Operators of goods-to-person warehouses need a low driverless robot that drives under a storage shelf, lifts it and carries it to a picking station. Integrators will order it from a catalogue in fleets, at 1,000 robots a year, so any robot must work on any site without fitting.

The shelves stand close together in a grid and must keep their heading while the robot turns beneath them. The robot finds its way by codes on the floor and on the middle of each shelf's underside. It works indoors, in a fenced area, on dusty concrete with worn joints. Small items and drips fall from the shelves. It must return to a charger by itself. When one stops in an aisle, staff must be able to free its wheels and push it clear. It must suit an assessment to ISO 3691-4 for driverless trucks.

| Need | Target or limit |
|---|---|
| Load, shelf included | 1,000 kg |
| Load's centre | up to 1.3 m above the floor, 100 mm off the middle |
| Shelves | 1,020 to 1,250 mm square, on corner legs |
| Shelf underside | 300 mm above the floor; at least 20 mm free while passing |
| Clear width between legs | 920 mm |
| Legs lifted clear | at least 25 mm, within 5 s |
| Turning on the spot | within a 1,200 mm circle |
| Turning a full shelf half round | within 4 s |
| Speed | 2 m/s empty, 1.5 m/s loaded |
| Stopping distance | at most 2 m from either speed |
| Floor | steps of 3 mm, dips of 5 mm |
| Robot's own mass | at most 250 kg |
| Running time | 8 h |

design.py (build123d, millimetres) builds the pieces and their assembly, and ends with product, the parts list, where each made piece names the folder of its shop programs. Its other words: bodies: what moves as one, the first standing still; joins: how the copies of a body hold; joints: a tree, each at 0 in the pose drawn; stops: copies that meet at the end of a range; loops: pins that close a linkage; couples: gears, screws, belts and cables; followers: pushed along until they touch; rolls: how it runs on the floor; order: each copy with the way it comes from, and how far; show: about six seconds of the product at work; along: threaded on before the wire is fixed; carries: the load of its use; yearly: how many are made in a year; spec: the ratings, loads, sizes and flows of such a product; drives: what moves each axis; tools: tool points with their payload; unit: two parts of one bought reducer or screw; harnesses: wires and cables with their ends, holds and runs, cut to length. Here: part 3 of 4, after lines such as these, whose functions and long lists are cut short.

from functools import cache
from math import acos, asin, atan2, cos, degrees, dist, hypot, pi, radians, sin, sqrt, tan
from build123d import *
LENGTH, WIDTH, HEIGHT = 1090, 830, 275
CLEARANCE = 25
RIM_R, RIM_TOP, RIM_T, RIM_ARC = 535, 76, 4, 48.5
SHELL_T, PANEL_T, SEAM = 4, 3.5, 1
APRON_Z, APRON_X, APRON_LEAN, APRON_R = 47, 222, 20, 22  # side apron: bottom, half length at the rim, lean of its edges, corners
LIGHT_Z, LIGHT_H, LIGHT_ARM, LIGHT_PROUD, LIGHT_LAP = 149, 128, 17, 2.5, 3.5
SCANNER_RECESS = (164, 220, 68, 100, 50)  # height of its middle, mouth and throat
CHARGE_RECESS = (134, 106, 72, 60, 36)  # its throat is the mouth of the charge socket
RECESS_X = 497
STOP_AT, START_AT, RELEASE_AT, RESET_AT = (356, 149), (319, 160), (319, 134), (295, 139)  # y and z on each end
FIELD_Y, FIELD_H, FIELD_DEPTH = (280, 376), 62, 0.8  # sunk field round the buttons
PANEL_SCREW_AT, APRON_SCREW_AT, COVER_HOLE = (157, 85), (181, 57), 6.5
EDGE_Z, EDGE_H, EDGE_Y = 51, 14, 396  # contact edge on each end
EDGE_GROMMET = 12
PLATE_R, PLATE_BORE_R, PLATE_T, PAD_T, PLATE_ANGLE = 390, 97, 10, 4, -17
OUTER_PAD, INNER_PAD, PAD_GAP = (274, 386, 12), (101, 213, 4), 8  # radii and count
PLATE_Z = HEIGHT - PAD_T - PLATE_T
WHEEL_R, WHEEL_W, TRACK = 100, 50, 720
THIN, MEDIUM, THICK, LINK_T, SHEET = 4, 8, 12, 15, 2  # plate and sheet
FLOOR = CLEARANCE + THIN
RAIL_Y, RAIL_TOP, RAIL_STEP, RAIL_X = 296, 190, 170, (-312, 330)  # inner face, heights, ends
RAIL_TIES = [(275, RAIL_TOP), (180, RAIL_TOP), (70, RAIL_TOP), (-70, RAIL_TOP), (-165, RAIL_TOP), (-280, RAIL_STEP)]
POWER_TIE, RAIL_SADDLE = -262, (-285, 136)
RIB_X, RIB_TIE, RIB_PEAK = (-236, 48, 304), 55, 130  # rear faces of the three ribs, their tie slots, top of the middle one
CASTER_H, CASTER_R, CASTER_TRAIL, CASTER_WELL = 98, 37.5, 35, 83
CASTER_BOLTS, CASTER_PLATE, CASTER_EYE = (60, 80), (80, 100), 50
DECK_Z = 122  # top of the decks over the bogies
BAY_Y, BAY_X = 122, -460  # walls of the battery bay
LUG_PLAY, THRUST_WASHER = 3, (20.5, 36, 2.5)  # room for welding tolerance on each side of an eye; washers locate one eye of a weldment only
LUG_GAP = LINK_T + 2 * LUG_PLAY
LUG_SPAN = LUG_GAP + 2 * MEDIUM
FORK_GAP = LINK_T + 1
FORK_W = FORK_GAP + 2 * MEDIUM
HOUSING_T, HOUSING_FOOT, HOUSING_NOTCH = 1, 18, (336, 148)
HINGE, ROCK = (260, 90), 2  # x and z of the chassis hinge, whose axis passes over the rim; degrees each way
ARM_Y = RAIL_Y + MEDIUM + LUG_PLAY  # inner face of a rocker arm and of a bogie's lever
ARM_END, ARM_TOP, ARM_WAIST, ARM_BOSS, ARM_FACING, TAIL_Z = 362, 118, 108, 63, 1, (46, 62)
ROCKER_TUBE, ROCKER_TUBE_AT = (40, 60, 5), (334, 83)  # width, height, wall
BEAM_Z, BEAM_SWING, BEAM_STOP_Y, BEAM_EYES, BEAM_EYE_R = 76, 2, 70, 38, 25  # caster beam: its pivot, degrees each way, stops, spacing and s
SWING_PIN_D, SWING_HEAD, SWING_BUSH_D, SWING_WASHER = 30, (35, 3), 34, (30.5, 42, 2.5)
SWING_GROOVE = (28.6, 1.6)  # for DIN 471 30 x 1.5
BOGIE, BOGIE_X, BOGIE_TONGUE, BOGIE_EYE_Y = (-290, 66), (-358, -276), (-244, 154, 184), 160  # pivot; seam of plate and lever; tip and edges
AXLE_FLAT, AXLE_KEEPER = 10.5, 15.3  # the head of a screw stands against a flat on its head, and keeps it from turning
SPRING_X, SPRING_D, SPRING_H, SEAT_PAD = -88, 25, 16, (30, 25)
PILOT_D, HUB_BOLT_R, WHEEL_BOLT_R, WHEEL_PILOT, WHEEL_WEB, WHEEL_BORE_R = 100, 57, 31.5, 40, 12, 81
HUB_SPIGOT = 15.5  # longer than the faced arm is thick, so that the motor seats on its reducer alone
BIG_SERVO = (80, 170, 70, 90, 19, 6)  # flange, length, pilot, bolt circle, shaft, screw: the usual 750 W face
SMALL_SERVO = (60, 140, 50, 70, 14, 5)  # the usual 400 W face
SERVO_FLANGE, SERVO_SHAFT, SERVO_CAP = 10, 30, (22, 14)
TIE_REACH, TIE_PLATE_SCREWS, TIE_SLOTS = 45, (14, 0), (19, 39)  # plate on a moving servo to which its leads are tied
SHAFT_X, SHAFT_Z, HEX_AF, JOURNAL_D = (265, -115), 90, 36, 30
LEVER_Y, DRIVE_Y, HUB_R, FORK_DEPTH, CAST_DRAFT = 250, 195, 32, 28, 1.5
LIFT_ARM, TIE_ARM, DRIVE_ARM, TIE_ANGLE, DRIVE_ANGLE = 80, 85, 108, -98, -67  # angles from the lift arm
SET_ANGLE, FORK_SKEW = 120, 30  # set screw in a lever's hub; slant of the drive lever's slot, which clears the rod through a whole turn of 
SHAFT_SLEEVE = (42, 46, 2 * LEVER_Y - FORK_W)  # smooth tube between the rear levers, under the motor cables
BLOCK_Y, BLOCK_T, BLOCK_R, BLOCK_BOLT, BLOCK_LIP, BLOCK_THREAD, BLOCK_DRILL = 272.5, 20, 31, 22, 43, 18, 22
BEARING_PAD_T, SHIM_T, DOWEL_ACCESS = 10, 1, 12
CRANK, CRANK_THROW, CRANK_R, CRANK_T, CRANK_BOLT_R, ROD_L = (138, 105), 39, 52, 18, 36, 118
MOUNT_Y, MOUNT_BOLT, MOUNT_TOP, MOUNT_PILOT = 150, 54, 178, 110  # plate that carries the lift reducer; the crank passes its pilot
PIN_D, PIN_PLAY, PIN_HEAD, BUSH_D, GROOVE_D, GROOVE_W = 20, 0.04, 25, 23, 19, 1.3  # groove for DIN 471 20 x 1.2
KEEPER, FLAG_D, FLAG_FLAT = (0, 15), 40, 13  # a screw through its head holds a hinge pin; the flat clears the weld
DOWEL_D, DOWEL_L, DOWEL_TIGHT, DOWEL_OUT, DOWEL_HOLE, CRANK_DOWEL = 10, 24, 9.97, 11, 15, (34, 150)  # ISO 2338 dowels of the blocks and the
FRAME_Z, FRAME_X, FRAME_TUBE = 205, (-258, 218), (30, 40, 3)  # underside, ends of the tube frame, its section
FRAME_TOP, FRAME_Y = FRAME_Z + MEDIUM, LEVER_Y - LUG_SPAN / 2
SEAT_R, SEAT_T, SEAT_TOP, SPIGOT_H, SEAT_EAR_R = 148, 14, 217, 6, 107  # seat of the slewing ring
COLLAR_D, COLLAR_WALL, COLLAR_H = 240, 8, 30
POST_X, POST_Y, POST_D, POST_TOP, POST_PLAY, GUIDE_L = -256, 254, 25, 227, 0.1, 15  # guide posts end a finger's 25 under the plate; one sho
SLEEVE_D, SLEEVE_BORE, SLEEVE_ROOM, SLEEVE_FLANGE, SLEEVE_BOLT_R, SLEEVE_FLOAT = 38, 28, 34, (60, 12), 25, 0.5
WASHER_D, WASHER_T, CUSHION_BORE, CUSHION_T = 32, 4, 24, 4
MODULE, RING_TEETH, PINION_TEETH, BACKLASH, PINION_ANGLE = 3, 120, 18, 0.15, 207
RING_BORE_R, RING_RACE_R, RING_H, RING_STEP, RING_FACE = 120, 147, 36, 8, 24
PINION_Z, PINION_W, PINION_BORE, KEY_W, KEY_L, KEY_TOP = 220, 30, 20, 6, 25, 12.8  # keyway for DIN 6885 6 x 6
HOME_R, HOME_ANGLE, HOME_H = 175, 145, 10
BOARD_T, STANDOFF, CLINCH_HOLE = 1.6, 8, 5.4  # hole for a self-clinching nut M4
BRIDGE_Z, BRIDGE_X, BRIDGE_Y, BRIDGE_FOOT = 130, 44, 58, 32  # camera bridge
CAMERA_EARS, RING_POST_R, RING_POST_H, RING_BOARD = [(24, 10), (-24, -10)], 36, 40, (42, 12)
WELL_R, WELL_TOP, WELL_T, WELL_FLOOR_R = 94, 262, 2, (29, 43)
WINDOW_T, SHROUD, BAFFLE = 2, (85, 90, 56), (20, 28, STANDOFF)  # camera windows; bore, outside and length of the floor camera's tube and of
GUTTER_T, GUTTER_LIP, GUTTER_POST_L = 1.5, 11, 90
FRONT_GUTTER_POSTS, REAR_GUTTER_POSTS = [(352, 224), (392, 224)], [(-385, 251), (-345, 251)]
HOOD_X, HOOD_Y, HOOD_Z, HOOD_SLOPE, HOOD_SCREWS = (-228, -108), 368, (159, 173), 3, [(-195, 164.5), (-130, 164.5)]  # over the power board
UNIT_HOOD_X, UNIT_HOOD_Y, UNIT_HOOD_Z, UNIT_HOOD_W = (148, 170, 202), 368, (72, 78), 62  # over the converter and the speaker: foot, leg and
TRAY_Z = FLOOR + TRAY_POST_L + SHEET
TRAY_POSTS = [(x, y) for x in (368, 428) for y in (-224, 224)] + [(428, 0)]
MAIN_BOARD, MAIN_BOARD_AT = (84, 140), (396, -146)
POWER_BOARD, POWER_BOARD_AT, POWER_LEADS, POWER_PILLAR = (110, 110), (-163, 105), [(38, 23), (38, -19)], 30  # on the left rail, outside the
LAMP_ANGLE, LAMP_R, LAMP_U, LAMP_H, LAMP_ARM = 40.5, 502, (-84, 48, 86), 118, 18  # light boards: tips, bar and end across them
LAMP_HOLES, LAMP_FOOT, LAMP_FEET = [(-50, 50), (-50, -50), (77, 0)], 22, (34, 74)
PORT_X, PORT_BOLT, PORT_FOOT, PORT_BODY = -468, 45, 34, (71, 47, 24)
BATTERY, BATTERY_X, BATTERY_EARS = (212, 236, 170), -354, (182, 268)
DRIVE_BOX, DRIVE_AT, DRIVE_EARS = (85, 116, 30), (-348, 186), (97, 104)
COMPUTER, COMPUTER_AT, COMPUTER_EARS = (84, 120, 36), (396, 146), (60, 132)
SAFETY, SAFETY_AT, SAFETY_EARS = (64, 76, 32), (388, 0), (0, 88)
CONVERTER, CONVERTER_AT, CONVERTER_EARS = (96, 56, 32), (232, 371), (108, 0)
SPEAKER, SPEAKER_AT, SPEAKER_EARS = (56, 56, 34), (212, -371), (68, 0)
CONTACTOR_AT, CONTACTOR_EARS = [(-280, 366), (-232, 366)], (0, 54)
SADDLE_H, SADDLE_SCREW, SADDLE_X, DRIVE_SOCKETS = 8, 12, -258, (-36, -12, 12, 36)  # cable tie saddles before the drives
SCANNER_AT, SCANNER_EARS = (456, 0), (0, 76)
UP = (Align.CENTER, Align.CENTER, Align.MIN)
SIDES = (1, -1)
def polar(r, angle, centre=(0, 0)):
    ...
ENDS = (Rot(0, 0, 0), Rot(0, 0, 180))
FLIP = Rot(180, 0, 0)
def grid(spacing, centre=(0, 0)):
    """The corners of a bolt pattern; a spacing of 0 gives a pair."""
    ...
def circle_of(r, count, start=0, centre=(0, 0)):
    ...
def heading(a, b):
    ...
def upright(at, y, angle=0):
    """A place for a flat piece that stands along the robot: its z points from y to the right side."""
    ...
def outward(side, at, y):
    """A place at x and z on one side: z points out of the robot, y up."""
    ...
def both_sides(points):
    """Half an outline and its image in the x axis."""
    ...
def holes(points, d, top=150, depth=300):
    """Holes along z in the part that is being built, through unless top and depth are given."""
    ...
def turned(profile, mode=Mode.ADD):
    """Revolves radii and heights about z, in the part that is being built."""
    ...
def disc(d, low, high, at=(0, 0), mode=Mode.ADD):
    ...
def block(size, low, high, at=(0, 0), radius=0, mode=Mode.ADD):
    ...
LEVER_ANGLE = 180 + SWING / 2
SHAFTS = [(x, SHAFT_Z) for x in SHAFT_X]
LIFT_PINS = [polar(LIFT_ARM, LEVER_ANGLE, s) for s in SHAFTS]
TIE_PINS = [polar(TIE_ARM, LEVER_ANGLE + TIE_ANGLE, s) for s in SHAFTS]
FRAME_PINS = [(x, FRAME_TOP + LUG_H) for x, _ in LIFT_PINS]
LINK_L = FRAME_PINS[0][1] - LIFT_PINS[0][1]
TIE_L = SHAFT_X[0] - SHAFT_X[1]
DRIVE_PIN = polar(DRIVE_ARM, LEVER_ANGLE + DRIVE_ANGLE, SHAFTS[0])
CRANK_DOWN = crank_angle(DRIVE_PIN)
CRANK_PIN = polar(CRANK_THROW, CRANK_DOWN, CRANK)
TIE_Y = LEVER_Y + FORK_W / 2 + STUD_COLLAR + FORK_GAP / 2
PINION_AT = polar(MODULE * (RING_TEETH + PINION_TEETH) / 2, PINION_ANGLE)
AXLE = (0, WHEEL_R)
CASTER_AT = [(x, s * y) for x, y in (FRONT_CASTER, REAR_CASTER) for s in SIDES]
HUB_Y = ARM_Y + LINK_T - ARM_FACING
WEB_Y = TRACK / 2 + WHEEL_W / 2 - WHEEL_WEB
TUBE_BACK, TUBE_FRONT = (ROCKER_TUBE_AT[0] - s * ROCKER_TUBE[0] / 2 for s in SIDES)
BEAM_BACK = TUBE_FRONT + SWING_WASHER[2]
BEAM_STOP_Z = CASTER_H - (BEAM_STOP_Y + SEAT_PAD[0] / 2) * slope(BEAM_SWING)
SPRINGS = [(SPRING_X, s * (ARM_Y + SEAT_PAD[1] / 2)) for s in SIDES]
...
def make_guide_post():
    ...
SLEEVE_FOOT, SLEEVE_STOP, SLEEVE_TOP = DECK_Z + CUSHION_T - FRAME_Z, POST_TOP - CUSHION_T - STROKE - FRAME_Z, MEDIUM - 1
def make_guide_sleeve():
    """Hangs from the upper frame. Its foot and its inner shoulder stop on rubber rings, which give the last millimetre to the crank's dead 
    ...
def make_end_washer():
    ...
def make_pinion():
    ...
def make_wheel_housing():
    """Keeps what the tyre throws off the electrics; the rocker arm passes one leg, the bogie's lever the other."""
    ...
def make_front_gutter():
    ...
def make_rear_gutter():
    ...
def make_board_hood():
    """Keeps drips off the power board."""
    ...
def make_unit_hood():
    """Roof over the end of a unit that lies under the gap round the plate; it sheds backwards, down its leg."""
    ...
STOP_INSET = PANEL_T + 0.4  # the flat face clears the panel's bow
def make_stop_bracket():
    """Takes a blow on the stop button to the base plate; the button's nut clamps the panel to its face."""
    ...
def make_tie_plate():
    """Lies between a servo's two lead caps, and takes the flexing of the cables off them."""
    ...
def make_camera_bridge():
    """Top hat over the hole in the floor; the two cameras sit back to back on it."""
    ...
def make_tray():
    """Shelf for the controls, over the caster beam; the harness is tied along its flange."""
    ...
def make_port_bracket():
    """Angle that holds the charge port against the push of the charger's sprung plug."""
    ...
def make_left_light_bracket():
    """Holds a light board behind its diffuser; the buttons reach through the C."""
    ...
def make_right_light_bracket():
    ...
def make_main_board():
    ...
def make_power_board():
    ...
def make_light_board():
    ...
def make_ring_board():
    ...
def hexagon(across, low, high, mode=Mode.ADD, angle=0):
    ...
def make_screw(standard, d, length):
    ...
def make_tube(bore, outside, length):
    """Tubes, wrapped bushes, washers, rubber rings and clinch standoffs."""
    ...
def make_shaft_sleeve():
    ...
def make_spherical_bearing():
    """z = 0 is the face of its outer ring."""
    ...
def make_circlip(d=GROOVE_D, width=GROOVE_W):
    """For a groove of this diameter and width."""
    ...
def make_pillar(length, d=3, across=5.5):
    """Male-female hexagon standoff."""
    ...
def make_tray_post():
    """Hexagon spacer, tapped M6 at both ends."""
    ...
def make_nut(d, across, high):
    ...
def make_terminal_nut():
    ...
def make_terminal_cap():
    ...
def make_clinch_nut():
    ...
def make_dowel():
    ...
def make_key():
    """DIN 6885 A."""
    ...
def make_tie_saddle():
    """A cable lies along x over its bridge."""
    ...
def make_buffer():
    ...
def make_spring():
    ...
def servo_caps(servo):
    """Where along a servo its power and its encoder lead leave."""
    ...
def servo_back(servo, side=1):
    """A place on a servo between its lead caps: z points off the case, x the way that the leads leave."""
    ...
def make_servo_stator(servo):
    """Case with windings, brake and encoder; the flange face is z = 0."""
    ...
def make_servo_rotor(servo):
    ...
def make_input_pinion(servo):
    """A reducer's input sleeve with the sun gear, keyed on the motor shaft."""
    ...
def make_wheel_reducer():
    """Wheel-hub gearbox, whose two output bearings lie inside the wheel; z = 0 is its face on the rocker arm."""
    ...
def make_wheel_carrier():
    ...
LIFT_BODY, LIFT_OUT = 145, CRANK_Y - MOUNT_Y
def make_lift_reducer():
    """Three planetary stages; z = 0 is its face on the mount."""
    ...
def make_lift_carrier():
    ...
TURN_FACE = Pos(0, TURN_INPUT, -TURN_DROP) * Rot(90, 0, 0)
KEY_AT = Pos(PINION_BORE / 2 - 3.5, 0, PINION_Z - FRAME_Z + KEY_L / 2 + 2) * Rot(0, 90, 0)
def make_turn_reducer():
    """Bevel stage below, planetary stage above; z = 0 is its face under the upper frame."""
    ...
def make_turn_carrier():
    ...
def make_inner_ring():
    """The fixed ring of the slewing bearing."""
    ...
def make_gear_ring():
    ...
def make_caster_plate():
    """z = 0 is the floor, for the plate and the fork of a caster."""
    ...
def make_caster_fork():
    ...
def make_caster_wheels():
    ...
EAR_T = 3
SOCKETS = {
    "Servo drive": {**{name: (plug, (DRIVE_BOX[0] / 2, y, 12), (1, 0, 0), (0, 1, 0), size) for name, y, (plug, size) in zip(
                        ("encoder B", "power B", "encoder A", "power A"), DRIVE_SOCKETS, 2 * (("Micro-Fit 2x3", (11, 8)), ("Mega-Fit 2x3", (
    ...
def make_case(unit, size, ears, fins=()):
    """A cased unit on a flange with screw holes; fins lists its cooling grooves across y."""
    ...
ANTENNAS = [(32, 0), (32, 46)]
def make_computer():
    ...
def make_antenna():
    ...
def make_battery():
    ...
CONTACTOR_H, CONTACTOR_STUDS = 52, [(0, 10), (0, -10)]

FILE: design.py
def make_contactor():
    with BuildPart() as p:
        disc(40, 0, CONTACTOR_H - 2)
        block((14, CONTACTOR_EARS[1] + 12), 0, EAR_T, radius=6)
        for at in CONTACTOR_STUDS:
            disc(11, CONTACTOR_H - 2, CONTACTOR_H, at)
            disc(5, CONTACTOR_H, CONTACTOR_H + 10, at)
        holes(grid(CONTACTOR_EARS), 4.5)
    return p.part


def make_scanner():
    """Its optical head stands in the recess of the front panel."""
    eye, head = SCANNER_RECESS[0] - TRAY_Z, (RECESS_X - 3 - SCANNER_AT[0], 0)
    with BuildPart() as p:
        block((40, 62), 0, eye + 22, radius=4)
        block((16, SCANNER_EARS[1] + 12), 0, EAR_T, radius=4)
        block((60, 58), eye - 22, eye - 12, (10, 0), 4)
        disc(58, eye - 22, eye - 12, head)
        with Locations((*head, eye - 12)):
            Cone(20, 25, 28, align=UP)
        disc(52, eye + 16, eye + 21, head)
        holes(grid(SCANNER_EARS), 4.5)
    return p.part


def make_charge_port():
    """Socket with two power, two bus and two rescue-supply contacts; the funnel of the rear panel leads the plug into it."""
    with BuildPart() as p:
        block((2 * PORT_BOLT + 14, 30), 0, EAR_T, radius=4)
        block(PORT_BODY, 0, PORT_BODY[2], radius=4)
        block(CHARGE_RECESS[3:], 8, PORT_BODY[2], radius=4, mode=Mode.SUBTRACT)
        chamfer(p.faces().sort_by(Axis.Z)[-1].inner_wires()[0].edges(), 3)
        for d, spacing in ((8, (34, 0)), (3, (10, 16))):
            for at in grid(spacing):
                disc(d, 8, 20, at)
        holes(grid((2 * PORT_BOLT, 0)), 4.5)
    return p.part


CAMERA_PLUG_Z = 18


def make_camera():
    with BuildPart() as p:
        block((36, 36), 0, 26, radius=3)
        for x, y in CAMERA_EARS:
            block((14, 9), 0, EAR_T, (0.9 * x, y), 2)
        turned([(0, 26), (8, 26), (8, 36), (10, 37), (10, 46), (8, 46), (6, 44), (0, 44)])
        holes(CAMERA_EARS, 3.4)
        block((9, 14), CAMERA_PLUG_Z - 1.7, CAMERA_PLUG_Z + 1.7, (0, 18), mode=Mode.SUBTRACT)  # USB-C
    return p.part


LIMIT_Y, LIMIT_L = RAIL_Y - 1, 34


def make_limit_switch():
    with BuildPart() as p:
        disc(12, 0, LIMIT_L - 4)
        disc(8, LIMIT_L - 4, LIMIT_L)
        hexagon(17, MEDIUM + 1, MEDIUM + 5)  # its lock nut
    return p.part


def make_home_switch():
    with BuildPart() as p:
        block((52, 12), 0, HOME_H, (10, 0), 1)
        holes([(r, 0) for r in HOME_SCREWS], 3.4)
    return p.part


def make_contact_edge():
    """Rubber switching strip with round ends, and the grommet of its lead."""
    sweep, depth = degrees(asin(EDGE_Y / RIM_R)), LENGTH / 2 - RIM_R
    with BuildPart() as p:
        with BuildSketch(Plane.XZ.rotated((0, 0, -sweep))) as s:
            with Locations((RIM_R + depth / 2, EDGE_Z)):
                Rectangle(depth, EDGE_H)
            fillet(s.vertices().group_by(Axis.X)[-1], 6)
        revolve(axis=Axis.Z, revolution_arc=2 * sweep)
        fillet([e for e in p.edges() if abs(e.center().Y) > EDGE_Y + 0.5], 4)
        with Locations(EDGE_LEAD * Pos(0, 0, -2)):
            Cylinder(4, EDGE_GROMMET + 2, align=UP)
    return p.part


STOP_DEEP, BUTTON_DEEP = 40, 28

def make_stop_body():
    with BuildPart() as p:
        turned([(0, -STOP_DEEP), (10, -STOP_DEEP), (10, -14), (11, -14), (11, 0), (15, 0), (15, 2), (5, 2), (5, 6), (0, 6)])
    return p.part


def make_stop_head():
    with BuildPart() as p:
        disc(40, 6, 14)
        fillet(p.edges().sort_by(Axis.Z)[-1], 5)
    return p.part


def make_button(d):
    r = d / 2
    with BuildPart() as p:
        turned([(0, -BUTTON_DEEP), (r - 1, -BUTTON_DEEP), (r - 1, -14), (r, -14), (r, 0), (r + 2, 0), (r + 1, 2), (r - 2, 2), (r - 2.5, 3), (0, 3)])
    return p.part


# ---------------------------------------------------------------- where each copy stands
def at_height(points, z, turn=Rot()):
    return [Pos(x, y, z) * turn for x, y in points]


def on_each(places, points, z, turn=Rot()):
    return [place * spot for place in places for spot in at_height(points, z, turn)]


HUBS = [outward(s, AXLE, HUB_Y) for s in SIDES]
WHEELS = [outward(s, AXLE, WEB_Y) for s in SIDES]
WHEEL_MOTORS = [outward(s, AXLE, HUB_Y - HUB_SPIGOT) for s in SIDES]
CASTERS = at_height(CASTER_AT, 0)
SWING_PIN = Pos(TUBE_BACK, 0, BEAM_Z) * Plane.YZ.location
SWING_EYES = [Pos(BEAM_BACK + LINK_T + x, 0, BEAM_Z) * Plane.YZ.location * FLIP for x in (0, BEAM_EYES)]
BOGIE_AXLES = [outward(s, BOGIE, BAY_Y) for s in SIDES]
LIFT_UNIT = outward(1, CRANK, MOUNT_Y)
LIFT_MOTOR = LIFT_UNIT * Pos(0, 0, -LIFT_BODY)
LIFT_CARRIER = LIFT_UNIT * Rot(0, 0, 180 - CRANK_DOWN)
CRANK_DISC = LIFT_CARRIER * Pos(0, 0, LIFT_OUT)
TURN_UNIT = Pos(*PINION_AT, FRAME_Z)
TURN_MOTOR = TURN_UNIT * TURN_FACE
TURN_CARRIER = TURN_UNIT * Rot(0, 0, PINION_ANGLE + 180 + 180 / PINION_TEETH + (PINION_ANGLE - PLATE_ANGLE) * RING_TEETH / PINION_TEETH)
TABLE = Pos(0, 0, PLATE_Z) * Rot(0, 0, PLATE_ANGLE)
LEVERS = [upright(at, s * LEVER_Y, LEVER_ANGLE) for at in SHAFTS for s in SIDES] + [upright(SHAFTS[0], DRIVE_Y, LEVER_ANGLE + DRIVE_ANGLE)]
BLOCKS = [outward(s, at, BLOCK_Y) for at in SHAFTS for s in SIDES]
LINKS = [upright(at, s * LEVER_Y + LINK_T / 2, 90) for at in LIFT_PINS for s in SIDES]
TIES = [upright(TIE_PINS[1], s * TIE_Y + LINK_T / 2) for s in SIDES]
ROD = upright(CRANK_PIN, DRIVE_Y + LINK_T / 2, heading(CRANK_PIN, DRIVE_PIN))
# Pivot pins 1 to 4 are in the lift levers and 5 in the drive lever; hinge pins 1 to 4 in the upper frame, 5 and 6 in the chassis hinge.
PIVOT_PINS = [outward(s, at, LEVER_Y - FORK_W / 2) for at in LIFT_PINS for s in SIDES] + [outward(1, DRIVE_PIN, DRIVE_Y - FORK_W / 2)]
HINGE_PINS = [outward(s, at, y) * Rot(0, 180, 0) for at, y in [*[(at, FRAME_Y + LUG_SPAN) for at in FRAME_PINS], (HINGE, RAIL_Y + LUG_SPAN)] for s in SIDES]
STUDS = [outward(s, at, TIE_Y - FORK_GAP / 2) for at in TIE_PINS for s in SIDES]
CRANK_JOURNAL = outward(1, CRANK_PIN, DRIVE_Y - FORK_GAP / 2)
PANEL_SCREWS = [end * on_end(s * PANEL_SCREW_AT[0], PANEL_SCREW_AT[1]) for end in ENDS for s in SIDES]
CAMERAS = [Pos(0, 0, BRIDGE_Z), Pos(0, 0, BRIDGE_Z - THIN) * Rot(0, 180, 0)]
LAMP_STANDS = [Rot(0, 0, end + s * LAMP_ANGLE) * Pos(LAMP_R, 0, 0) for end, s in LAMP_SIDES]
LAMPS = [stand * Pos(0, 0, LIGHT_Z) * Plane.YZ.location * Rot(0, 0, 90 - 90 * s) for stand, (_, s) in zip(LAMP_STANDS, LAMP_SIDES)]
POWER_FACE = outward(1, POWER_BOARD_AT, RAIL_Y + MEDIUM)
DRIVES = [Pos(DRIVE_AT[0], s * DRIVE_AT[1], SHELF_Z) for s in SIDES]
PORT = Pos(PORT_X - THIN, 0, CHARGE_RECESS[0]) * ENDS[1] * Plane.YZ.location
HOME = Rot(0, 0, HOME_ANGLE) * Pos(HOME_R, 0, FRAME_TOP)
TIE_PLATES = [at * servo_back(BIG_SERVO, s) for at, s in zip(WHEEL_MOTORS, SIDES)] + [TURN_MOTOR * servo_back(SMALL_SERVO)]
# Saddles 1 to 8 are on the drive shelves, 9 and 10 on the floor, 11 under the upper frame, 12 on the camera bridge, 13 on the left rail.
SADDLES = [Pos(x, s * y, SHELF_Z) for s in SIDES for x, y, _ in SHELF_SADDLES[::s]] + [Pos(x, y, FLOOR) * Rot(0, 0, angle) for x, y, angle in FLOOR_SADDLES]
SADDLES += [Pos(*FRAME_SADDLE[:2], FRAME_Z) * FLIP, Pos(*BRIDGE_SADDLE[:2], BRIDGE_Z), outward(1, RAIL_SADDLE, RAIL_Y + MEDIUM)]
NUT_H, LUG_T = 4, 1

PLACES = {
    "Base plate": [Pos(0, 0, CLEARANCE)],
    "Rim": ENDS,
    "Sill": [outward(s, (0, (CLEARANCE + APRON_Z) / 2), WIDTH / 2 - RIM_T) for s in SIDES],
    "Sill strap": at_height(STRAPS, FLOOR),
    "Rail": [upright((0, 0), s * (RAIL_Y + MEDIUM / 2) + MEDIUM / 2) for s in SIDES],
    "Rear rib": [Plane.YZ.offset(RIB_X[0]).location],
    "Cross rib": [Plane.YZ.offset(RIB_X[2]).location],
    "Middle rib": [Plane.YZ.offset(RIB_X[1]).location],
    "Bay wall": [upright((0, 0), s * (BAY_Y + THIN / 2) + THIN / 2) for s in SIDES],
    "Left caster deck": [Pos(0, 0, WALL_TOP)],
    "Right caster deck": [Pos(0, 0, WALL_TOP)],
    "Drive shelf": [Pos(0, 0, DECK_Z), Pos(0, 0, SHELF_Z) * FLIP],
    "Bearing pad": at_height(BLOCK_AT, FLOOR),
    "Block shim": at_height(BLOCK_AT, FLOOR + BEARING_PAD_T),
    "Lift mount": [upright((0, 0), MOUNT_Y + THICK)],
    "Hinge pad": [Pos(HINGE[0], s * (RAIL_Y + MEDIUM + HINGE_PAD[1] / 2), FLOOR) for s in SIDES],
    "Hinge cheek": [outward(s, HINGE, RAIL_Y + MEDIUM + LUG_GAP) for s in SIDES],
    "Lug": [outward(s, at, FRAME_Y + y) for at in FRAME_PINS for s in SIDES for y in (0, MEDIUM + LUG_GAP)],
    "Cover tab": [at * Pos(0, 0, -PANEL_T - MEDIUM - 0.22) for at in PANEL_SCREWS] + [at * Pos(0, 0, -SHELL_T - MEDIUM - 0.04) for at in APRON_SCREWS],
    "Panel rest": [end * on_end(s * STOP_AT[0], PANEL_SCREW_AT[1], PANEL_T + THIN + 0.22) for end in ENDS for s in SIDES],
    "Left rocker arm": [outward(1, (0, 0), ARM_Y)],
    "Right rocker arm": [outward(-1, (0, 0), ARM_Y)],
    "Caster beam": [Pos(0, 0, CASTER_H)],
    "Rocker tube": [upright(ROCKER_TUBE_AT, 0)],
    "Swing pin": [SWING_PIN],
    "Swing eye": SWING_EYES,
    "Swing bush": SWING_EYES,
    "Swing washer": [SWING_PIN * Pos(0, 0, z) for z in (ROCKER_TUBE[0], SWING_GRIP - SWING_WASHER[2])],
    "Swing circlip": [SWING_PIN * Pos(0, 0, SWING_GRIP + 0.35)],
    "Bogie plate": [Pos(0, 0, CASTER_H), Pos(0, 0, CASTER_H + THICK) * FLIP],
    "Bogie lever": [upright((0, 0), s * (ARM_Y + LINK_T / 2) + LINK_T / 2) for s in SIDES],
    "Bogie eye": [upright(BOGIE, s * (BOGIE_EYE_Y + LINK_T / 2) + LINK_T / 2, 180) for s in SIDES],
    "Bogie axle": BOGIE_AXLES,
    # Seat pads 1 and 2 are on the rocker's tails, 3 and 4 on its tube, 5 and 6 under the bogies' levers.
    "Seat pad": at_height(SPRINGS, TAIL_Z[1]) + at_height(grid((0, 2 * BEAM_STOP_Y), (TUBE_FRONT + SEAT_PAD[1] / 2, 0)), BEAM_STOP_Z - MEDIUM, Rot(0, 0, 90)) + at_height(SPRINGS, SPRING_Z + SPRING_H),
    "Spring": at_height(SPRINGS, SPRING_Z),
    "Thrust washer": [outward(1, HINGE, RAIL_Y + MEDIUM + y) for y in (0, LUG_GAP - THRUST_WASHER[2])] + [outward(s, BOGIE, y) for s in SIDES for y in (RAIL_Y + MEDIUM, ARM_Y + LINK_T + 0.5)],
    "Buffer pad": at_height(BUFFERS, FLOOR),
    "Buffer": at_height(BUFFERS, FLOOR + MEDIUM),
    "Caster plate": CASTERS,
    "Caster fork": CASTERS,
    "Caster wheels": [at * upright((-CASTER_TRAIL, CASTER_R), 0) for at in CASTERS],
    "Wheel reducer": HUBS,
    "Wheel carrier": HUBS,
    "Wheel sun": WHEEL_MOTORS,
    "Wheel stator": WHEEL_MOTORS,
    "Wheel rotor": WHEEL_MOTORS,
    "Wheel hub": WHEELS,
    "Tread": [outward(s, AXLE, TRACK / 2) for s in SIDES],
    "Cross shaft": [upright(at, 0, LEVER_ANGLE + 30) for at in SHAFTS],
    "Shaft sleeve": [upright(SHAFTS[1], SHAFT_SLEEVE[2] / 2)],
    "Lift lever": LEVERS[:4],
    "Drive lever": LEVERS[4:],
    "Bearing block": BLOCKS,
    "Shaft bush": BLOCKS,
    "Dowel": at_height(BLOCK_AT, BLOCK_Z + 1 - DOWEL_OUT) + [CRANK_DISC * Pos(*polar(*CRANK_DOWEL), DOWEL_OUT - DOWEL_L)],
    "Upper link": LINKS,
    "Tie rod": TIES,
    "Crank rod": [ROD],
    "Pivot bush": [at * Pos(x, 0) for group, length in ((LINKS, LINK_L), (TIES, TIE_L), ([ROD], ROD_L)) for at in group for x in (0, length)]
                  + [outward(s, HINGE, ARM_Y) for s in SIDES] + [outward(s, BOGIE, y) for s in SIDES for y in (ARM_Y, BOGIE_EYE_Y)],
    "Pivot pin": PIVOT_PINS,
    "Hinge pin": HINGE_PINS,
    "Circlip": [at * Pos(0, 0, FORK_W + 0.35) for at in PIVOT_PINS] + [at * Pos(0, 0, FORK_GAP + 0.35) for at in (*STUDS, CRANK_JOURNAL)] + [at * Pos(0, 0, AXLE_GRIP + 0.35) for at in BOGIE_AXLES],
    "Crank": [CRANK_DISC],
    "Stud": STUDS,
    "Lift reducer": [LIFT_UNIT],
    "Lift carrier": [LIFT_CARRIER],
    "Lift sun": [LIFT_MOTOR],
    "Lift stator": [LIFT_MOTOR],
    "Lift rotor": [LIFT_MOTOR],
    "Upper frame": [Pos(0, 0, FRAME_Z)],
    "Side tube": [Pos(sum(FRAME_X) / 2, s * (FRAME_Y - FRAME_TUBE[0] / 2), FRAME_TOP + FRAME_TUBE[1] / 2) * Plane.YZ.location * Rot(0, 0, 90 - 90 * s) for s in SIDES],
    "Cross tube": [upright((x + s * FRAME_TUBE[0] / 2, FRAME_TOP + FRAME_TUBE[1] / 2), 0) for x, s in zip(FRAME_X, SIDES)],
    "Ring seat": [Pos(0, 0, SEAT_TOP - SEAT_T)],
    "Ring collar": [Pos(0, 0, SEAT_TOP - SEAT_T - COLLAR_H)],
    "Guide post": at_height(POSTS, FLOOR),
    "Guide sleeve": [Pos(*at, FRAME_Z) * Rot(0, 0, 90 * s) for s, at in zip(SIDES, POSTS)],
    "Guide bush": at_height(POSTS, FRAME_Z + SLEEVE_STOP - 1 - GUIDE_L),
    "Cushion ring": at_height(POSTS, DECK_Z) + at_height(POSTS, POST_TOP - CUSHION_T),
    "End washer": at_height(POSTS, POST_TOP) + at_height([PINION_AT], PINION_Z + PINION_W),
    "Inner ring": [Pos(0, 0, SEAT_TOP)],
    "Gear ring": [TABLE * Pos(0, 0, -RING_H)],
    "Turn reducer": [TURN_UNIT],
    "Turn carrier": [TURN_CARRIER],
    "Turn sun": [TURN_MOTOR],
    "Turn stator": [TURN_MOTOR],
    "Turn rotor": [TURN_MOTOR],
    "Key": [TURN_CARRIER * KEY_AT],
    "Pinion": [TURN_CARRIER * Pos(0, 0, PINION_Z - FRAME_Z)],
    "Plate": [TABLE],
    "Outer pad": [TABLE * Pos(0, 0, PLATE_T) * Rot(0, 0, 360 * (k + 0.5) / OUTER_PAD[2]) for k in range(OUTER_PAD[2])],
    "Inner pad": [TABLE * Pos(0, 0, PLATE_T) * Rot(0, 0, 360 * (k + 0.5) / INNER_PAD[2]) for k in range(INNER_PAD[2])],
    "Camera bridge": [Pos()],
    "Camera": CAMERAS,
    "Ring pillar": on_each(CAMERAS, RING_POSTS, 0),
    "Ring board": [at * Pos(0, 0, RING_POST_H) for at in CAMERAS],
    "Camera well": [Pos(0, 0, WELL_Z)],
    "Camera window": [at * Pos(0, 0, WINDOW_Z - BRIDGE_Z) for at in CAMERAS],
    "Lens baffle": [at * Pos(0, 0, RING_POST_H + BOARD_T) for at in CAMERAS],
    "Floor shroud": [Pos(0, 0, FLOOR)],
    "Wheel housing": ENDS,
    "Gutter post": at_height(both_sides(FRONT_GUTTER_POSTS), TRAY_Z) + at_height(both_sides(REAR_GUTTER_POSTS), SHELF_Z),
    "Front gutter": [Pos(0, 0, TRAY_Z + GUTTER_POST_L)],
    "Rear gutter": [Pos(0, 0, SHELF_Z + GUTTER_POST_L)],
    "Board hood": [Pos()],
    "Unit hood": [Pos(0, s * UNIT_HOOD_Y, 0) for s in SIDES],
    "Stop bracket": [end * Rot(0, 0, STOP_ANGLE) for end in ENDS],
    "Tie plate": TIE_PLATES,
    "Tray post": at_height(TRAY_POSTS, FLOOR),
    "Tray": [Pos()],
    "Clinch nut": at_height(TRAY_NUTS, TRAY_Z - SHEET, FLIP),
    "Standoff": on_each(LAMPS, LAMP_HOLES, 0) + at_height(TRAY_STANDOFFS, TRAY_Z - SHEET),
    "Main board": [Pos(*MAIN_BOARD_AT, TRAY_Z - SHEET + STANDOFF)],
    "Computer": [Pos(*COMPUTER_AT, TRAY_Z)],
    "Antenna": on_each([Pos(*COMPUTER_AT, TRAY_Z)], ANTENNAS, COMPUTER[2]),
    "Safety controller": [Pos(*SAFETY_AT, TRAY_Z)],
    "Scanner": [Pos(*SCANNER_AT, TRAY_Z)],
    "Board pillar": on_each(CAMERAS, RING_POSTS, RING_POST_H + BOARD_T),
    "Power pillar": on_each([POWER_FACE], POWER_HOLES, 0),
    "Power board": [POWER_FACE * Pos(0, 0, POWER_PILLAR)],
    "Servo drive": DRIVES,
    "Contactor": at_height(CONTACTOR_AT, FLOOR),
    "Terminal nut": on_each(at_height(CONTACTOR_AT, FLOOR), CONTACTOR_STUDS, CONTACTOR_H + LUG_T),
    "Terminal cap": on_each(at_height(CONTACTOR_AT, FLOOR), CONTACTOR_STUDS, CONTACTOR_H + LUG_T + 0.5),
    "Tie saddle": SADDLES,
    "Converter": [Pos(*CONVERTER_AT, FLOOR)],
    "Speaker": [Pos(*SPEAKER_AT, FLOOR)],
    "Battery": [Pos(BATTERY_X, 0, FLOOR)],
    "Port bracket": [Pos()],
    "Charge port": [PORT],
    "Limit switch": [outward(-1, at, LIMIT_Y) for at in LIMITS],
    "Home switch": [HOME],
    "Left light bracket": LAMP_STANDS[0::2],
    "Right light bracket": LAMP_STANDS[1::2],
    "Light board": [at * Pos(0, 0, STANDOFF) for at in LAMPS],
    "Contact edge": ENDS,
    "Front panel": ENDS[:1],
    "Rear panel": ENDS[1:],
    "Left diffuser": ENDS,
    "Right diffuser": ENDS,
    **{f"{name} button": [end * on_end(*at, FIELD_DEPTH) for end in ENDS] for name, (at, _) in BUTTONS.items()},
    **{f"{name} nut": [end * on_end(*at, PANEL_T + NUT_H + bow) for end in ENDS] for (name, (at, _)), bow in zip(BUTTONS.items(), (STOP_INSET + THIN - PANEL_T, 0.15, 0.11, 0.11))},
    "Stop head": [end * on_end(*STOP_AT, FIELD_DEPTH) for end in ENDS],
    "Shell": [Pos()],
}

# Every screw is bought with a locking patch on its thread.
SCREWS = {
    "Caster screw": ("ISO7380", 8, 16, on_each(CASTERS, grid(CASTER_BOLTS), CASTER_H - 6, FLIP)),
    "Hub screw": ("ISO4762", 6, 20, on_each(HUBS, HUB_BOLTS, 10)),
    "Wheel screw": ("ISO4762", 8, 25, on_each(WHEELS, WHEEL_BOLTS, WHEEL_WEB)),
    "Motor screw": ("ISO4762", 6, 20, on_each(WHEEL_MOTORS + [LIFT_MOTOR], circle_of(BIG_SERVO[3] / 2, 4, 45), -SERVO_FLANGE, FLIP)),
    "Turn motor screw": ("ISO4762", 5, 20, on_each([TURN_MOTOR], circle_of(SMALL_SERVO[3] / 2, 4, 45), -SERVO_FLANGE, FLIP)),
    "Set screw": ("ISO4026", 8, 12, [at * Rot(0, 0, SET_ANGLE + turn) * Pos(HEX_AF / 2 + 12, 0) * Rot(0, 90, 0) for at, (_, turn, _) in zip(LEVERS, 4 * [LIFT_LEVER] + [DRIVE_LEVER])]),
    "Keeper screw": ("ISO4762", 5, 10, on_each(HINGE_PINS, [KEEPER], -PIN_HEAD_H, FLIP)),
    "Axle screw": ("ISO7380", 5, 8, on_each(BOGIE_AXLES, [(0, -AXLE_KEEPER)], 0, FLIP)),
    "Block screw": ("ISO7380", 8, 30, at_height(FLOOR_BLOCKS, CLEARANCE, FLIP)),
    "Mount screw": ("ISO4762", 10, 25, on_each([LIFT_UNIT], grid((2 * MOUNT_BOLT, 2 * MOUNT_BOLT)), -14, FLIP)),
    "Crank screw": ("ISO4762", 8, 20, on_each([CRANK_DISC], CRANK_BOLTS, CRANK_T - CRANK_COUNTERBORE[1])),
    "Sleeve screw": ("ISO4762", 5, 20, at_height(FRAME_SLEEVES, FRAME_TOP)),
    "End screw": ("ISO7380", 8, 16, [at * Pos(0, 0, WASHER_T) for at in PLACES["End washer"]] + at_height(POSTS, CLEARANCE, FLIP)),
    "Ring screw": ("ISO4762", 8, 40, at_height(FRAME_M8, SEAT_TOP + RING_H - 11)),
    "Turn screw": ("ISO10642", 6, 20, at_height(TURN_BOLTS, FRAME_TOP - 0.03)),
    "Plate screw": ("ISO10642", 8, 25, on_each([TABLE], PLATE_BOLTS, PLATE_T - 0.04)),
    "Tray screw": ("ISO7380", 6, 12, at_height(TRAY_POSTS, CLEARANCE, FLIP) + at_height(TRAY_POSTS, TRAY_Z)),
    "Foot screw": ("ISO4762", 4, 8, at_height(BRIDGE_FEET + PORT_FEET + STRAP_FEET + STOP_BOLTS, FLOOR + THIN) + at_height(both_sides(DECK_M4), SHELF_Z)),
    "Bracket screw": ("ISO4762", 4, 6, at_height(LAMP_BOLTS, FLOOR + SHEET) + at_height(HOUSING_FEET, FLOOR + HOUSING_T)
                      + [outward(1, at, RAIL_Y + MEDIUM + GUTTER_T) for at in HOOD_SCREWS] + [at * Pos(0, 0, GUTTER_POST_L + GUTTER_T) for at in PLACES["Gutter post"]] + at_height(UNIT_HOOD_FEET, FLOOR + GUTTER_T)),
    "Tie plate screw": ("ISO4762", 4, 8, on_each(TIE_PLATES, grid(TIE_PLATE_SCREWS), SHEET)),
    "Unit screw": ("ISO4762", 4, 8, at_height(FLOOR_UNITS, FLOOR + EAR_T) + on_each(DRIVES, grid(DRIVE_EARS), EAR_T)),
    "Control screw": ("ISO4762", 4, 8, at_height(TRAY_M4, TRAY_Z + EAR_T) + on_each([PORT], grid((2 * PORT_BOLT, 0)), EAR_T)),
    "Saddle screw": ("ISO4762", 4, 8, on_each(SADDLES, [(SADDLE_SCREW, 0)], EAR_T)),
    "Battery screw": ("ISO7380", 6, 10, at_height(grid(BATTERY_EARS, (BATTERY_X, 0)), DECK_Z + EAR_T)),
    "Camera screw": ("ISO4762", 3, 6, on_each(CAMERAS, CAMERA_EARS, EAR_T)),
    "Well screw": ("ISO4762", 3, 8, at_height(RING_POSTS, WELL_Z + WELL_T)),
    "Home screw": ("ISO4762", 3, 16, at_height(HOME_BOLTS, FRAME_TOP + HOME_H)),
    "Board screw": ("ISO4762", 3, 6, on_each(PLACES["Light board"], LAMP_HOLES, BOARD_T) + on_each(PLACES["Main board"], MAIN_HOLES, BOARD_T)
                    + on_each(PLACES["Power board"], POWER_HOLES, BOARD_T) + on_each(PLACES["Camera window"][1:], RING_POSTS, WINDOW_T)),
    "Cover screw": ("ISO7380", 5, 10, PANEL_SCREWS + APRON_SCREWS),
}
PLACES.update({name: screw[3] for name, screw in SCREWS.items()})


def placed(name, piece):
    return [place * piece for place in PLACES[name]]


def screws(name):
    return placed(name, make_screw(*SCREWS[name][:3]))


if __name__ == "__main__":
    assembly = Compound(children=[
        *placed("Base plate", make_base_plate()),  # Base plate
        *placed("Rim", make_rim()),  # Rim
        *placed("Sill", make_sill()),  # Sill
        *placed("Sill strap", make_sill_strap()),  # Sill strap
        *placed("Rail", make_rail()),  # Rail
        *placed("Cross rib", make_cross_rib()),  # Cross rib
        *placed("Rear rib", make_rear_rib()),  # Rear rib
        *placed("Middle rib", make_middle_rib()),  # Middle rib
        *placed("Bay wall", make_bay_wall()),  # Bay wall
        *placed("Left caster deck", make_left_caster_deck()),  # Left caster deck
        *placed("Right caster deck", make_right_caster_deck()),  # Right caster deck
        *placed("Drive shelf", make_drive_shelf()),  # Drive shelf
        *placed("Bearing pad", make_bearing_pad()),  # Bearing pad
        *placed("Block shim", make_block_shim()),  # Block shim
        *placed("Lift mount", make_lift_mount()),  # Lift mount
        *placed("Hinge pad", make_hinge_pad()),  # Hinge pad
        *placed("Hinge cheek", make_hinge_cheek()),  # Hinge cheek
        *placed("Lug", make_lug()),  # Lug
        *placed("Cover tab", make_cover_tab()),  # Cover tab
        *placed("Panel rest", make_panel_rest()),  # Panel rest
        *placed("Left rocker arm", make_left_rocker_arm()),  # Left rocker arm
        *placed("Right rocker arm", make_right_rocker_arm()),  # Right rocker arm
        *placed("Caster beam", make_caster_beam()),  # Caster beam

        *placed("Rocker tube", make_rocker_tube()),  # Rocker tube
        *placed("Swing pin", make_swing_pin()),  # Swing pin
        *placed("Swing eye", make_swing_eye()),  # Swing eye
        *placed("Swing bush", make_tube(SWING_PIN_D, SWING_BUSH_D + BUSH_PRESS, LINK_T)),  # Swing bush
        *placed("Swing washer", make_tube(*SWING_WASHER)),  # Swing washer
        *placed("Swing circlip", make_circlip(*SWING_GROOVE)),  # Swing circlip
        *placed("Bogie plate", make_bogie_plate()),  # Bogie plate
        *placed("Bogie lever", make_bogie_lever()),  # Bogie lever
        *placed("Bogie eye", make_bogie_eye()),  # Bogie eye
        *placed("Bogie axle", make_bogie_axle()),  # Bogie axle
        *placed("Seat pad", make_seat_pad()),  # Seat pad
        *placed("Spring", make_spring()),  # Spring
        *placed("Thrust washer", make_tube(*THRUST_WASHER)),  # Thrust washer
        *placed("Buffer pad", make_buffer_pad()),  # Buffer pad
        *placed("Buffer", make_buffer()),  # Buffer
        *placed("Caster plate", make_caster_plate()),  # Caster plate
        *placed("Caster fork", make_caster_fork()),  # Caster fork
        *placed("Caster wheels", make_caster_wheels()),  # Caster wheels
        *placed("Wheel reducer", make_wheel_reducer()),  # Wheel reducer
        *placed("Wheel carrier", make_wheel_carrier()),  # Wheel carrier
        *placed("Wheel sun", make_input_pinion(BIG_SERVO)),  # Wheel sun
        *placed("Wheel stator", make_servo_stator(BIG_SERVO)),  # Wheel stator
        *placed("Wheel rotor", make_servo_rotor(BIG_SERVO)),  # Wheel rotor
        *placed("Wheel hub", make_wheel_hub()),  # Wheel hub
        *placed("Tread", make_tread()),  # Tread
        *placed("Cross shaft", make_cross_shaft()),  # Cross shaft
        *placed("Shaft sleeve", make_shaft_sleeve()),  # Shaft sleeve
        *placed("Lift lever", make_lift_lever()),  # Lift lever
        *placed("Drive lever", make_drive_lever()),  # Drive lever
        *placed("Bearing block", make_bearing_block()),  # Bearing block
        *placed("Shaft bush", make_spherical_bearing()),  # Shaft bush
        *placed("Dowel", make_dowel()),  # Dowel
        *placed("Upper link", make_upper_link()),  # Upper link
        *placed("Tie rod", make_tie_rod()),  # Tie rod
        *placed("Crank rod", make_crank_rod()),  # Crank rod
        *placed("Pivot bush", make_tube(PIN_D, BUSH_D + BUSH_PRESS, LINK_T)),  # Pivot bush
        *placed("Pivot pin", make_pivot_pin()),  # Pivot pin
        *placed("Hinge pin", make_hinge_pin()),  # Hinge pin
        *placed("Circlip", make_circlip()),  # Circlip
        *placed("Crank", make_crank()),  # Crank
        *placed("Stud", make_stud()),  # Stud
        *placed("Lift reducer", make_lift_reducer()),  # Lift reducer
        *placed("Lift carrier", make_lift_carrier()),  # Lift carrier
        *placed("Lift sun", make_input_pinion(BIG_SERVO)),  # Lift sun
        *placed("Lift stator", make_servo_stator(BIG_SERVO)),  # Lift stator
        *placed("Lift rotor", make_servo_rotor(BIG_SERVO)),  # Lift rotor
        *placed("Upper frame", make_upper_frame()),  # Upper frame
        *placed("Side tube", make_side_tube()),  # Side tube
        *placed("Cross tube", make_cross_tube()),  # Cross tube
        *placed("Ring seat", make_ring_seat()),  # Ring seat
        *placed("Ring collar", make_ring_collar()),  # Ring collar
        *placed("Guide post", make_guide_post()),  # Guide post
        *placed("Guide sleeve", make_guide_sleeve()),  # Guide sleeve
        *placed("Guide bush", make_tube(POST_D, SLEEVE_BORE + BUSH_PRESS, GUIDE_L)),  # Guide bush
        *placed("Cushion ring", make_tube(CUSHION_BORE, WASHER_D, CUSHION_T)),  # Cushion ring
        *placed("End washer", make_end_washer()),  # End washer
        *placed("Inner ring", make_inner_ring()),  # Inner ring
        *placed("Gear ring", make_gear_ring()),  # Gear ring
        *placed("Turn reducer", make_turn_reducer()),  # Turn reducer
        *placed("Turn carrier", make_turn_carrier()),  # Turn carrier
        *placed("Turn sun", make_input_pinion(SMALL_SERVO)),  # Turn sun
        *placed("Turn stator", make_servo_stator(SMALL_SERVO)),  # Turn stator
        *placed("Turn rotor", make_servo_rotor(SMALL_SERVO)),  # Turn rotor
        *placed("Key", make_key()),  # Key
        *placed("Pinion", make_pinion()),  # Pinion
        *placed("Plate", make_plate()),  # Plate
        *placed("Outer pad", make_outer_pad()),  # Outer pad
        *placed("Inner pad", make_inner_pad()),  # Inner pad
        *placed("Camera bridge", make_camera_bridge()),  # Camera bridge
        *placed("Camera", make_camera()),  # Camera
        *placed("Ring pillar", make_pillar(RING_POST_H)),  # Ring pillar
        *placed("Ring board", make_ring_board()),  # Ring board
        *placed("Camera well", make_camera_well()),  # Camera well
        *placed("Camera window", make_camera_window()),  # Camera window
        *placed("Lens baffle", make_tube(*BAFFLE)),  # Lens baffle
        *placed("Floor shroud", make_floor_shroud()),  # Floor shroud
        *placed("Wheel housing", make_wheel_housing()),  # Wheel housing
        *placed("Gutter post", make_pillar(GUTTER_POST_L, 4, 7)),  # Gutter post
        *placed("Front gutter", make_front_gutter()),  # Front gutter
        *placed("Rear gutter", make_rear_gutter()),  # Rear gutter
        *placed("Board hood", make_board_hood()),  # Board hood
        *placed("Unit hood", make_unit_hood()),  # Unit hood
        *placed("Stop bracket", make_stop_bracket()),  # Stop bracket
        *placed("Tie plate", make_tie_plate()),  # Tie plate
        *placed("Tray post", make_tray_post()),  # Tray post
        *placed("Tray", make_tray()),  # Tray
        *placed("Clinch nut", make_clinch_nut()),  # Clinch nut
        *placed("Standoff", make_tube(3, 4.2, STANDOFF)),  # Standoff
        *placed("Main board", make_main_board()),  # Main board
        *placed("Computer", make_computer()),  # Computer
        *placed("Antenna", make_antenna()),  # Antenna
        *placed("Safety controller", make_case("Safety controller", SAFETY, SAFETY_EARS)),  # Safety controller
        *placed("Scanner", make_scanner()),  # Scanner
        *placed("Board pillar", make_pillar(STANDOFF)),  # Board pillar
        *placed("Power pillar", make_pillar(POWER_PILLAR)),  # Power pillar
        *placed("Power board", make_power_board()),  # Power board
        *placed("Servo drive", make_case("Servo drive", DRIVE_BOX, DRIVE_EARS, (-30, -24, -18, -12, 12, 18, 24, 30, 36, 42, 48))),  # Servo drive
        *placed("Contactor", make_contactor()),  # Contactor
        *placed("Terminal nut", make_terminal_nut()),  # Terminal nut
        *placed("Terminal cap", make_terminal_cap()),  # Terminal cap
        *placed("Tie saddle", make_tie_saddle()),  # Tie saddle
        *placed("Converter", make_case("Converter", CONVERTER, CONVERTER_EARS, (-22, -16, -10, 10, 16, 22))),  # Converter
        *placed("Speaker", make_case("Speaker", SPEAKER, SPEAKER_EARS)),  # Speaker
        *placed("Battery", make_battery()),  # Battery
        *placed("Port bracket", make_port_bracket()),  # Port bracket
        *placed("Charge port", make_charge_port()),  # Charge port
        *placed("Limit switch", make_limit_switch()),  # Limit switch
        *placed("Home switch", make_home_switch()),  # Home switch
        *placed("Left light bracket", make_left_light_bracket()),  # Left light bracket
        *placed("Right light bracket", make_right_light_bracket()),  # Right light bracket
        *placed("Light board", make_light_board()),  # Light board
        *placed("Contact edge", make_contact_edge()),  # Contact edge
        *placed("Front panel", make_front_panel()),  # Front panel
        *placed("Rear panel", make_rear_panel()),  # Rear panel
        *placed("Left diffuser", make_left_diffuser()),  # Left diffuser
        *placed("Right diffuser", make_right_diffuser()),  # Right diffuser
        *placed("Stop button", make_stop_body()),  # Stop button
        *placed("Stop head", make_stop_head()),  # Stop head
        *placed("Stop nut", make_nut(22, 27, NUT_H)),  # Stop nut
        *placed("Start button", make_button(19)),  # Start button
        *placed("Start nut", make_nut(19, 22, NUT_H)),  # Start nut
        *placed("Release button", make_button(16)),  # Release button
        *placed("Release nut", make_nut(16, 19, NUT_H)),  # Release nut
        *placed("Reset button", make_button(16)),  # Reset button
        *placed("Reset nut", make_nut(16, 19, NUT_H)),  # Reset nut
        *placed("Shell", make_shell()),  # Shell
        *screws("Caster screw"),  # Caster screw
        *screws("Hub screw"),  # Hub screw
        *screws("Wheel screw"),  # Wheel screw
        *screws("Motor screw"),  # Motor screw
        *screws("Turn motor screw"),  # Turn motor screw
        *screws("Set screw"),  # Set screw
        *screws("Keeper screw"),  # Keeper screw
        *screws("Axle screw"),  # Axle screw
        *screws("Block screw"),  # Block screw
        *screws("Mount screw"),  # Mount screw
        *screws("Crank screw"),  # Crank screw
        *screws("Sleeve screw"),  # Sleeve screw
        *screws("End screw"),  # End screw
        *screws("Ring screw"),  # Ring screw
        *screws("Turn screw"),  # Turn screw
        *screws("Plate screw"),  # Plate screw
        *screws("Tray screw"),  # Tray screw
        *screws("Foot screw"),  # Foot screw
        *screws("Bracket screw"),  # Bracket screw
        *screws("Tie plate screw"),  # Tie plate screw
        *screws("Unit screw"),  # Unit screw
        *screws("Control screw"),  # Control screw
        *screws("Saddle screw"),  # Saddle screw
        *screws("Battery screw"),  # Battery screw
        *screws("Camera screw"),  # Camera screw
        *screws("Well screw"),  # Well screw
        *screws("Home screw"),  # Home screw
        *screws("Board screw"),  # Board screw
        *screws("Cover screw"),  # Cover screw
    ])


# ---------------------------------------------------------------- wiring
# On/off: the second pole of either start button wakes the battery's own output switch; a long press opens it again.
# Rails:  50.4 V, 46 A from the battery, fused at 50 A, to the power board. Through both contactors in series and 30 A fuses it feeds the two
#         servo drives (26 A for a wheel and the turntable, 17 A for a wheel or the lift); ahead of the contactors, through a 5 A fuse, the converter (3 A).
#         24 V, 4.5 A of the converter's 6.2 to the main board, which makes its own 5 V and 3.3 V and fuses four branches: the controls (1.7 A on 3 A),
#         each drive with its two 0.5 A brakes (1.2 A on 2 A), and the safety controller with the contactors (0.4 A on 2 A; 1.4 A while it releases the wheels).
# Motors: left drive A = left wheel, B = turntable; right drive A = lift, B = right wheel. Each has a power cable with its brake pair and an encoder cable.
#         The home switch goes to the left drive. Cables to the rocker and the upper frame are tied on both sides of a free bow.
# CAN:    main board to computer and both drives, and on to the battery; the charger talks to the battery on a pair of its own.
# Stop:   both stop buttons in series on two channels, the contact edges, the scanner's outputs and the reset buttons go to the safety controller.
#         On a trip, HALT has the drives brake at 0.8 m/s2 with the plate raised (1.6 m from 1.5 m/s) or 1.4 m/s2 with it lowered (1.7 m from 2 m/s),
#         and the controller watches the ramp on both wheels' SPEED lines.
#         At rest, or at once if the ramp fails, it opens both STO channels, which cut the torque and the brake coils whatever the motors feed back
#         (1.7 m on the brakes alone), and drops the contactors. It takes no reset until both mirror contacts have closed the MIRROR loop.
# Speed:  by SPEED and LOWERED the controller picks the scanner's field, and trips over 2 m/s lowered, 1.5 m/s raised or 0.1 m/s in reverse.
# Rescue: the release buttons are pulse-tested inputs of the safety controller. On a fresh press, at standstill and with STO open, it switches both
#         poles of the two wheel channels' release inputs (left A, right B) while the button is held, for 30 s at most and up to 0.3 m/s.
#         A button that is closed at start or while driving is a fault, and stops the robot. The lift's and the turntable's inputs aren't wired.
#         With a flat battery, a hand-held 24 V pack on the charge socket's rescue contacts feeds the 24 V rail through a diode.
# Main board inputs: start buttons, lift limit switches, the scanner's slowing zone. Outputs: four lights, button lamps, speaker.
# Computer: both cameras on USB with their ring lights on its strobe outputs, and the scanner on Ethernet.
VOLTS, DRIVE_AMPS, LOGIC_AMPS, BRAKE_AMPS = 50.4, (26, 17), 3, 0.5
MOTOR_AMPS = sum(DRIVE_AMPS)
CAN_NETS, WAKE_NETS, LIGHT_NETS, STROBE_NETS = ("CANH", "CANL"), ("WAKE1", "WAKE2"), ("+24V", "LIGHTS"), ("+24V", "STROBE")
START_NETS = ("+24V", "START", "LAMP", *WAKE_NETS)
# The plugs of the main board: their pins in turn, by the end that they lead to. Shared nets are joined on the board, so each contact takes one wire.
MAIN_PLUGS = {
    "J1": {"left drive": ("+24V_LEFT", "GND", *CAN_NETS), "light 1": LIGHT_NETS, "light 4": LIGHT_NETS, "start 1": START_NETS},
    "J2": {"right drive": ("+24V_RIGHT", "GND", *CAN_NETS), "light 2": LIGHT_NETS, "light 3": LIGHT_NETS, "start 2": START_NETS,
           "lowered": ("+24V", "GND", "LOWERED"), "raised": ("+24V", "GND", "RAISED"), "speaker": ("+24V", "VOICE"), "battery": WAKE_NETS},
    "J3": {"safety": ("+24V_SAFETY", "GND", "SAFE", "LOWERED"), "computer": ("+24V", "GND", *CAN_NETS), "scanner": ("+24V", "GND", "SLOW")},
    "J4": {"converter": ("VIN", "GND"), "rescue": ("RESCUE", "GND")},
}
END_AMPS = {"converter": 4.5, "rescue": 3.5, "left drive": 0.2 + 2 * BRAKE_AMPS, "right drive": 0.2 + 2 * BRAKE_AMPS, "safety": 0.4 + 2 * BRAKE_AMPS, "computer": 1,
            "scanner": 0.13, "speaker": 0.13, **{f"light {k}": 0.07 for k in range(1, 5)}, **dict.fromkeys(("start 1", "start 2", "lowered", "raised", "battery"), 0.02)}
RELEASE_PINS, CAN_OUT_PIN = {"A": (11, 12), "B": (13, 14)}, 15  # on a drive's bus plug
COLOURS = {"+24V": "red", "VIN": "red", "RESCUE": "brown", "GND": "black", "LIGHTS": "blue"}
X, Y, Z, DOWN, BACK, RIGHT = (1, 0, 0), (0, 1, 0), (0, 0, 1), (0, 0, -1), (-1, 0, 0), (0, -1, 0)


def point(place, at):
    return [round(v, 2) for v in (place * Pos(*at)).position]


def direction(place, way):
    return [round(v, 4) for v in (place * Pos(*way)).position - place.position]


def end_on(name, k, by, at, out, row=X, **more):
    place = PLACES[name][k - 1]
    return {"on": f"{name}-{k}", "by": by, "at": point(place, at), "out": direction(place, out), "row": direction(place, row), **more}


def socket(name, k, which, **more):
    return end_on(name, k, *SOCKETS[name][which][:4], **more)


def on_board(copy, ref, **more):
    return {"board": copy, "ref": ref, **more}


def tie(copy, at, way):
    return {"tie": copy, "at": list(at), "along": list(way)}


def breakout(at, way):
    return {"at": list(at), "along": list(way)}


def on_saddle(k, d, aside=0):
    return tie(f"Tie saddle-{k}", point(SADDLES[k - 1], (0, aside, SADDLE_H + d / 2 + 0.1)), direction(SADDLES[k - 1], X))


def on_rail(k, n, d):
    x, z = RAIL_TIES[n - 1]
    return tie(f"Rail-{k}", (x, SIDES[k - 1] * (RAIL_Y + MEDIUM / 2), z + d / 2), X)


def run(first, length, last, *points, cover=None):
    via = [first, length, *map(list, points), last]
    return {"via": via, "cover": cover} if cover else via


def motor_cable(title, motor, k, kind, drive, channel, plate=None, length=0, *points, **more):
    """The power or encoder lead of a servo, tied down before its plug, and to the tie plate of a servo that moves."""
    servo, power = SMALL_SERVO if motor == "Turn stator" else BIG_SERVO, kind == "power"
    side = 1 if servo == SMALL_SERVO else -round(direction(PLACES[motor][k - 1], X)[0])
    if not power:
        cable, d, cores = "6x0.14 screened robot cable", 5, zip(("5V", "0V", "DATA+", "DATA-", "CLOCK+", "CLOCK-"), ("red", "black", "white", "brown", "green", "yellow"), 6 * [0.1])
    else:
        size, d, amps = ("1.5", 8, 10.5) if servo == SMALL_SERVO else ("4", 11, 19)
        cable, cores = f"5x{size} robot cable", zip(("U", "V", "W", "BRAKE+", "BRAKE-"), ("brown", "black", "grey", "red 1.5 mm2", "blue 1.5 mm2"), 3 * [amps] + 2 * [BRAKE_AMPS])
    saddle = 4 * drive - 3 + list(SOCKETS["Servo drive"]).index(f"{kind} {channel}")
    plug, hold, grip, lead = (f"{kind} {word}" for word in ("plug", "saddle", "tie", "lead"))
    cap = servo_caps(servo)[not power]
    holds, runs = {hold: on_saddle(saddle, d)}, [run(plug, SADDLE_X - DRIVE_AT[0] - DRIVE_BOX[0] / 2 - (13.9 if power else 7.9), hold)]
    if plate:
        holds[grip] = tie(f"Tie plate-{plate}", point(PLACES[motor][k - 1], (side * TIE_REACH, (servo[0] + d) / 2 + SHEET + 0.1, cap)), X)
        runs += [run(hold, length, grip, *points), run(grip, TIE_REACH - SERVO_CAP[0] / 2 + 0.1, lead)]
    return {"name": f"{title} {kind}", "after": "Battery-1", **more, "holds": holds, "runs": runs,
            "ends": {plug: socket("Servo drive", drive, f"{kind} {channel}", keyed="colour and length", **({"mm2": 4} if power else {})),  # Mega-Fit terminals for 4 mm2
                     lead: end_on(motor, k, "lead", (side * SERVO_CAP[0] / 2, (servo[0] + SERVO_CAP[1]) / 2, cap), (side, 0, 0), Z)},
            "cables": [{"kind": cable, "d": d, "from": plug, "to": lead, "cores": [[net, str(n), str(n), colour, amps] for n, (net, colour, amps) in enumerate(cores, 1)]}]}


def lift_cables():
    """The lift motor's two leads share a second saddle, on the camera bridge."""
    power, encoder = (motor_cable("Lift", "Lift stator", 1, kind, 2, "A") for kind in ("power", "encoder"))
    return {**power, "name": "Lift motor", "ends": power["ends"] | encoder["ends"], "cables": power["cables"] + encoder["cables"],
            "holds": power["holds"] | encoder["holds"] | {"bridge": on_saddle(12, 14)},
            "runs": [power["runs"][0], run("power saddle", 310, "bridge", (-150, -154, 125), (-85, -100, 140)), run("bridge", 140, "power lead"),
                     encoder["runs"][0], run("encoder saddle", 325, "bridge", (-140, -174, 125), (-75, -110, 140)), run("bridge", 175, "encoder lead")]}


def stud(k, n, out):
    return end_on("Contactor", k, "ring M5", (*CONTACTOR_STUDS[n], CONTACTOR_H), out, Z)


def button(name, k, by, deep):
    return end_on(f"{name} button", k, by, (0, 0, -deep), DOWN, after=f"Stop nut-{k}" if name == "Stop" else f"@end {k}")


def can_pair(first, last, first_pin, last_pin, nets=CAN_NETS):
    return {"kind": "2x0.14 twisted pair cable", "d": 2.8, "from": first, "to": last,
            "cores": [[net, str(first_pin + n), str(last_pin + n), colour, 0.05] for n, (net, colour) in enumerate(zip(nets, ("yellow", "green")))]}


MAIN_PINS = [(ref, pin, *lead) for ref, ends in MAIN_PLUGS.items() for pin, lead in enumerate([(net, end, n) for end, nets in ends.items() for n, net in enumerate(nets, 1)], 1)]
LIFTED = {"after": "@upper frame"}
HARNESSES = [
    # The battery and contactor leads are soldered into the power board on the bench, before it is fitted
    {"name": "Battery lead", "after": "Battery-1",
     "ends": {"battery": socket("Battery", 1, "load", keyed="grey housing"), "board": on_board("Power board-1", "J1")},
     "holds": {"saddle": on_saddle(13, 11.2)},
     "runs": [run("battery", 245, "saddle", (-405, 225, 168), (-350, 305, 140), cover="sleeve"), run("saddle", 138, "board", (-232, 360, 130), cover="sleeve")],
     "wires": [["+BAT", "battery.1", "board.1", "AWG10 silicone red", MOTOR_AMPS + LOGIC_AMPS], ["GND", "battery.2", "board.2", "AWG10 silicone black", MOTOR_AMPS + LOGIC_AMPS]]},
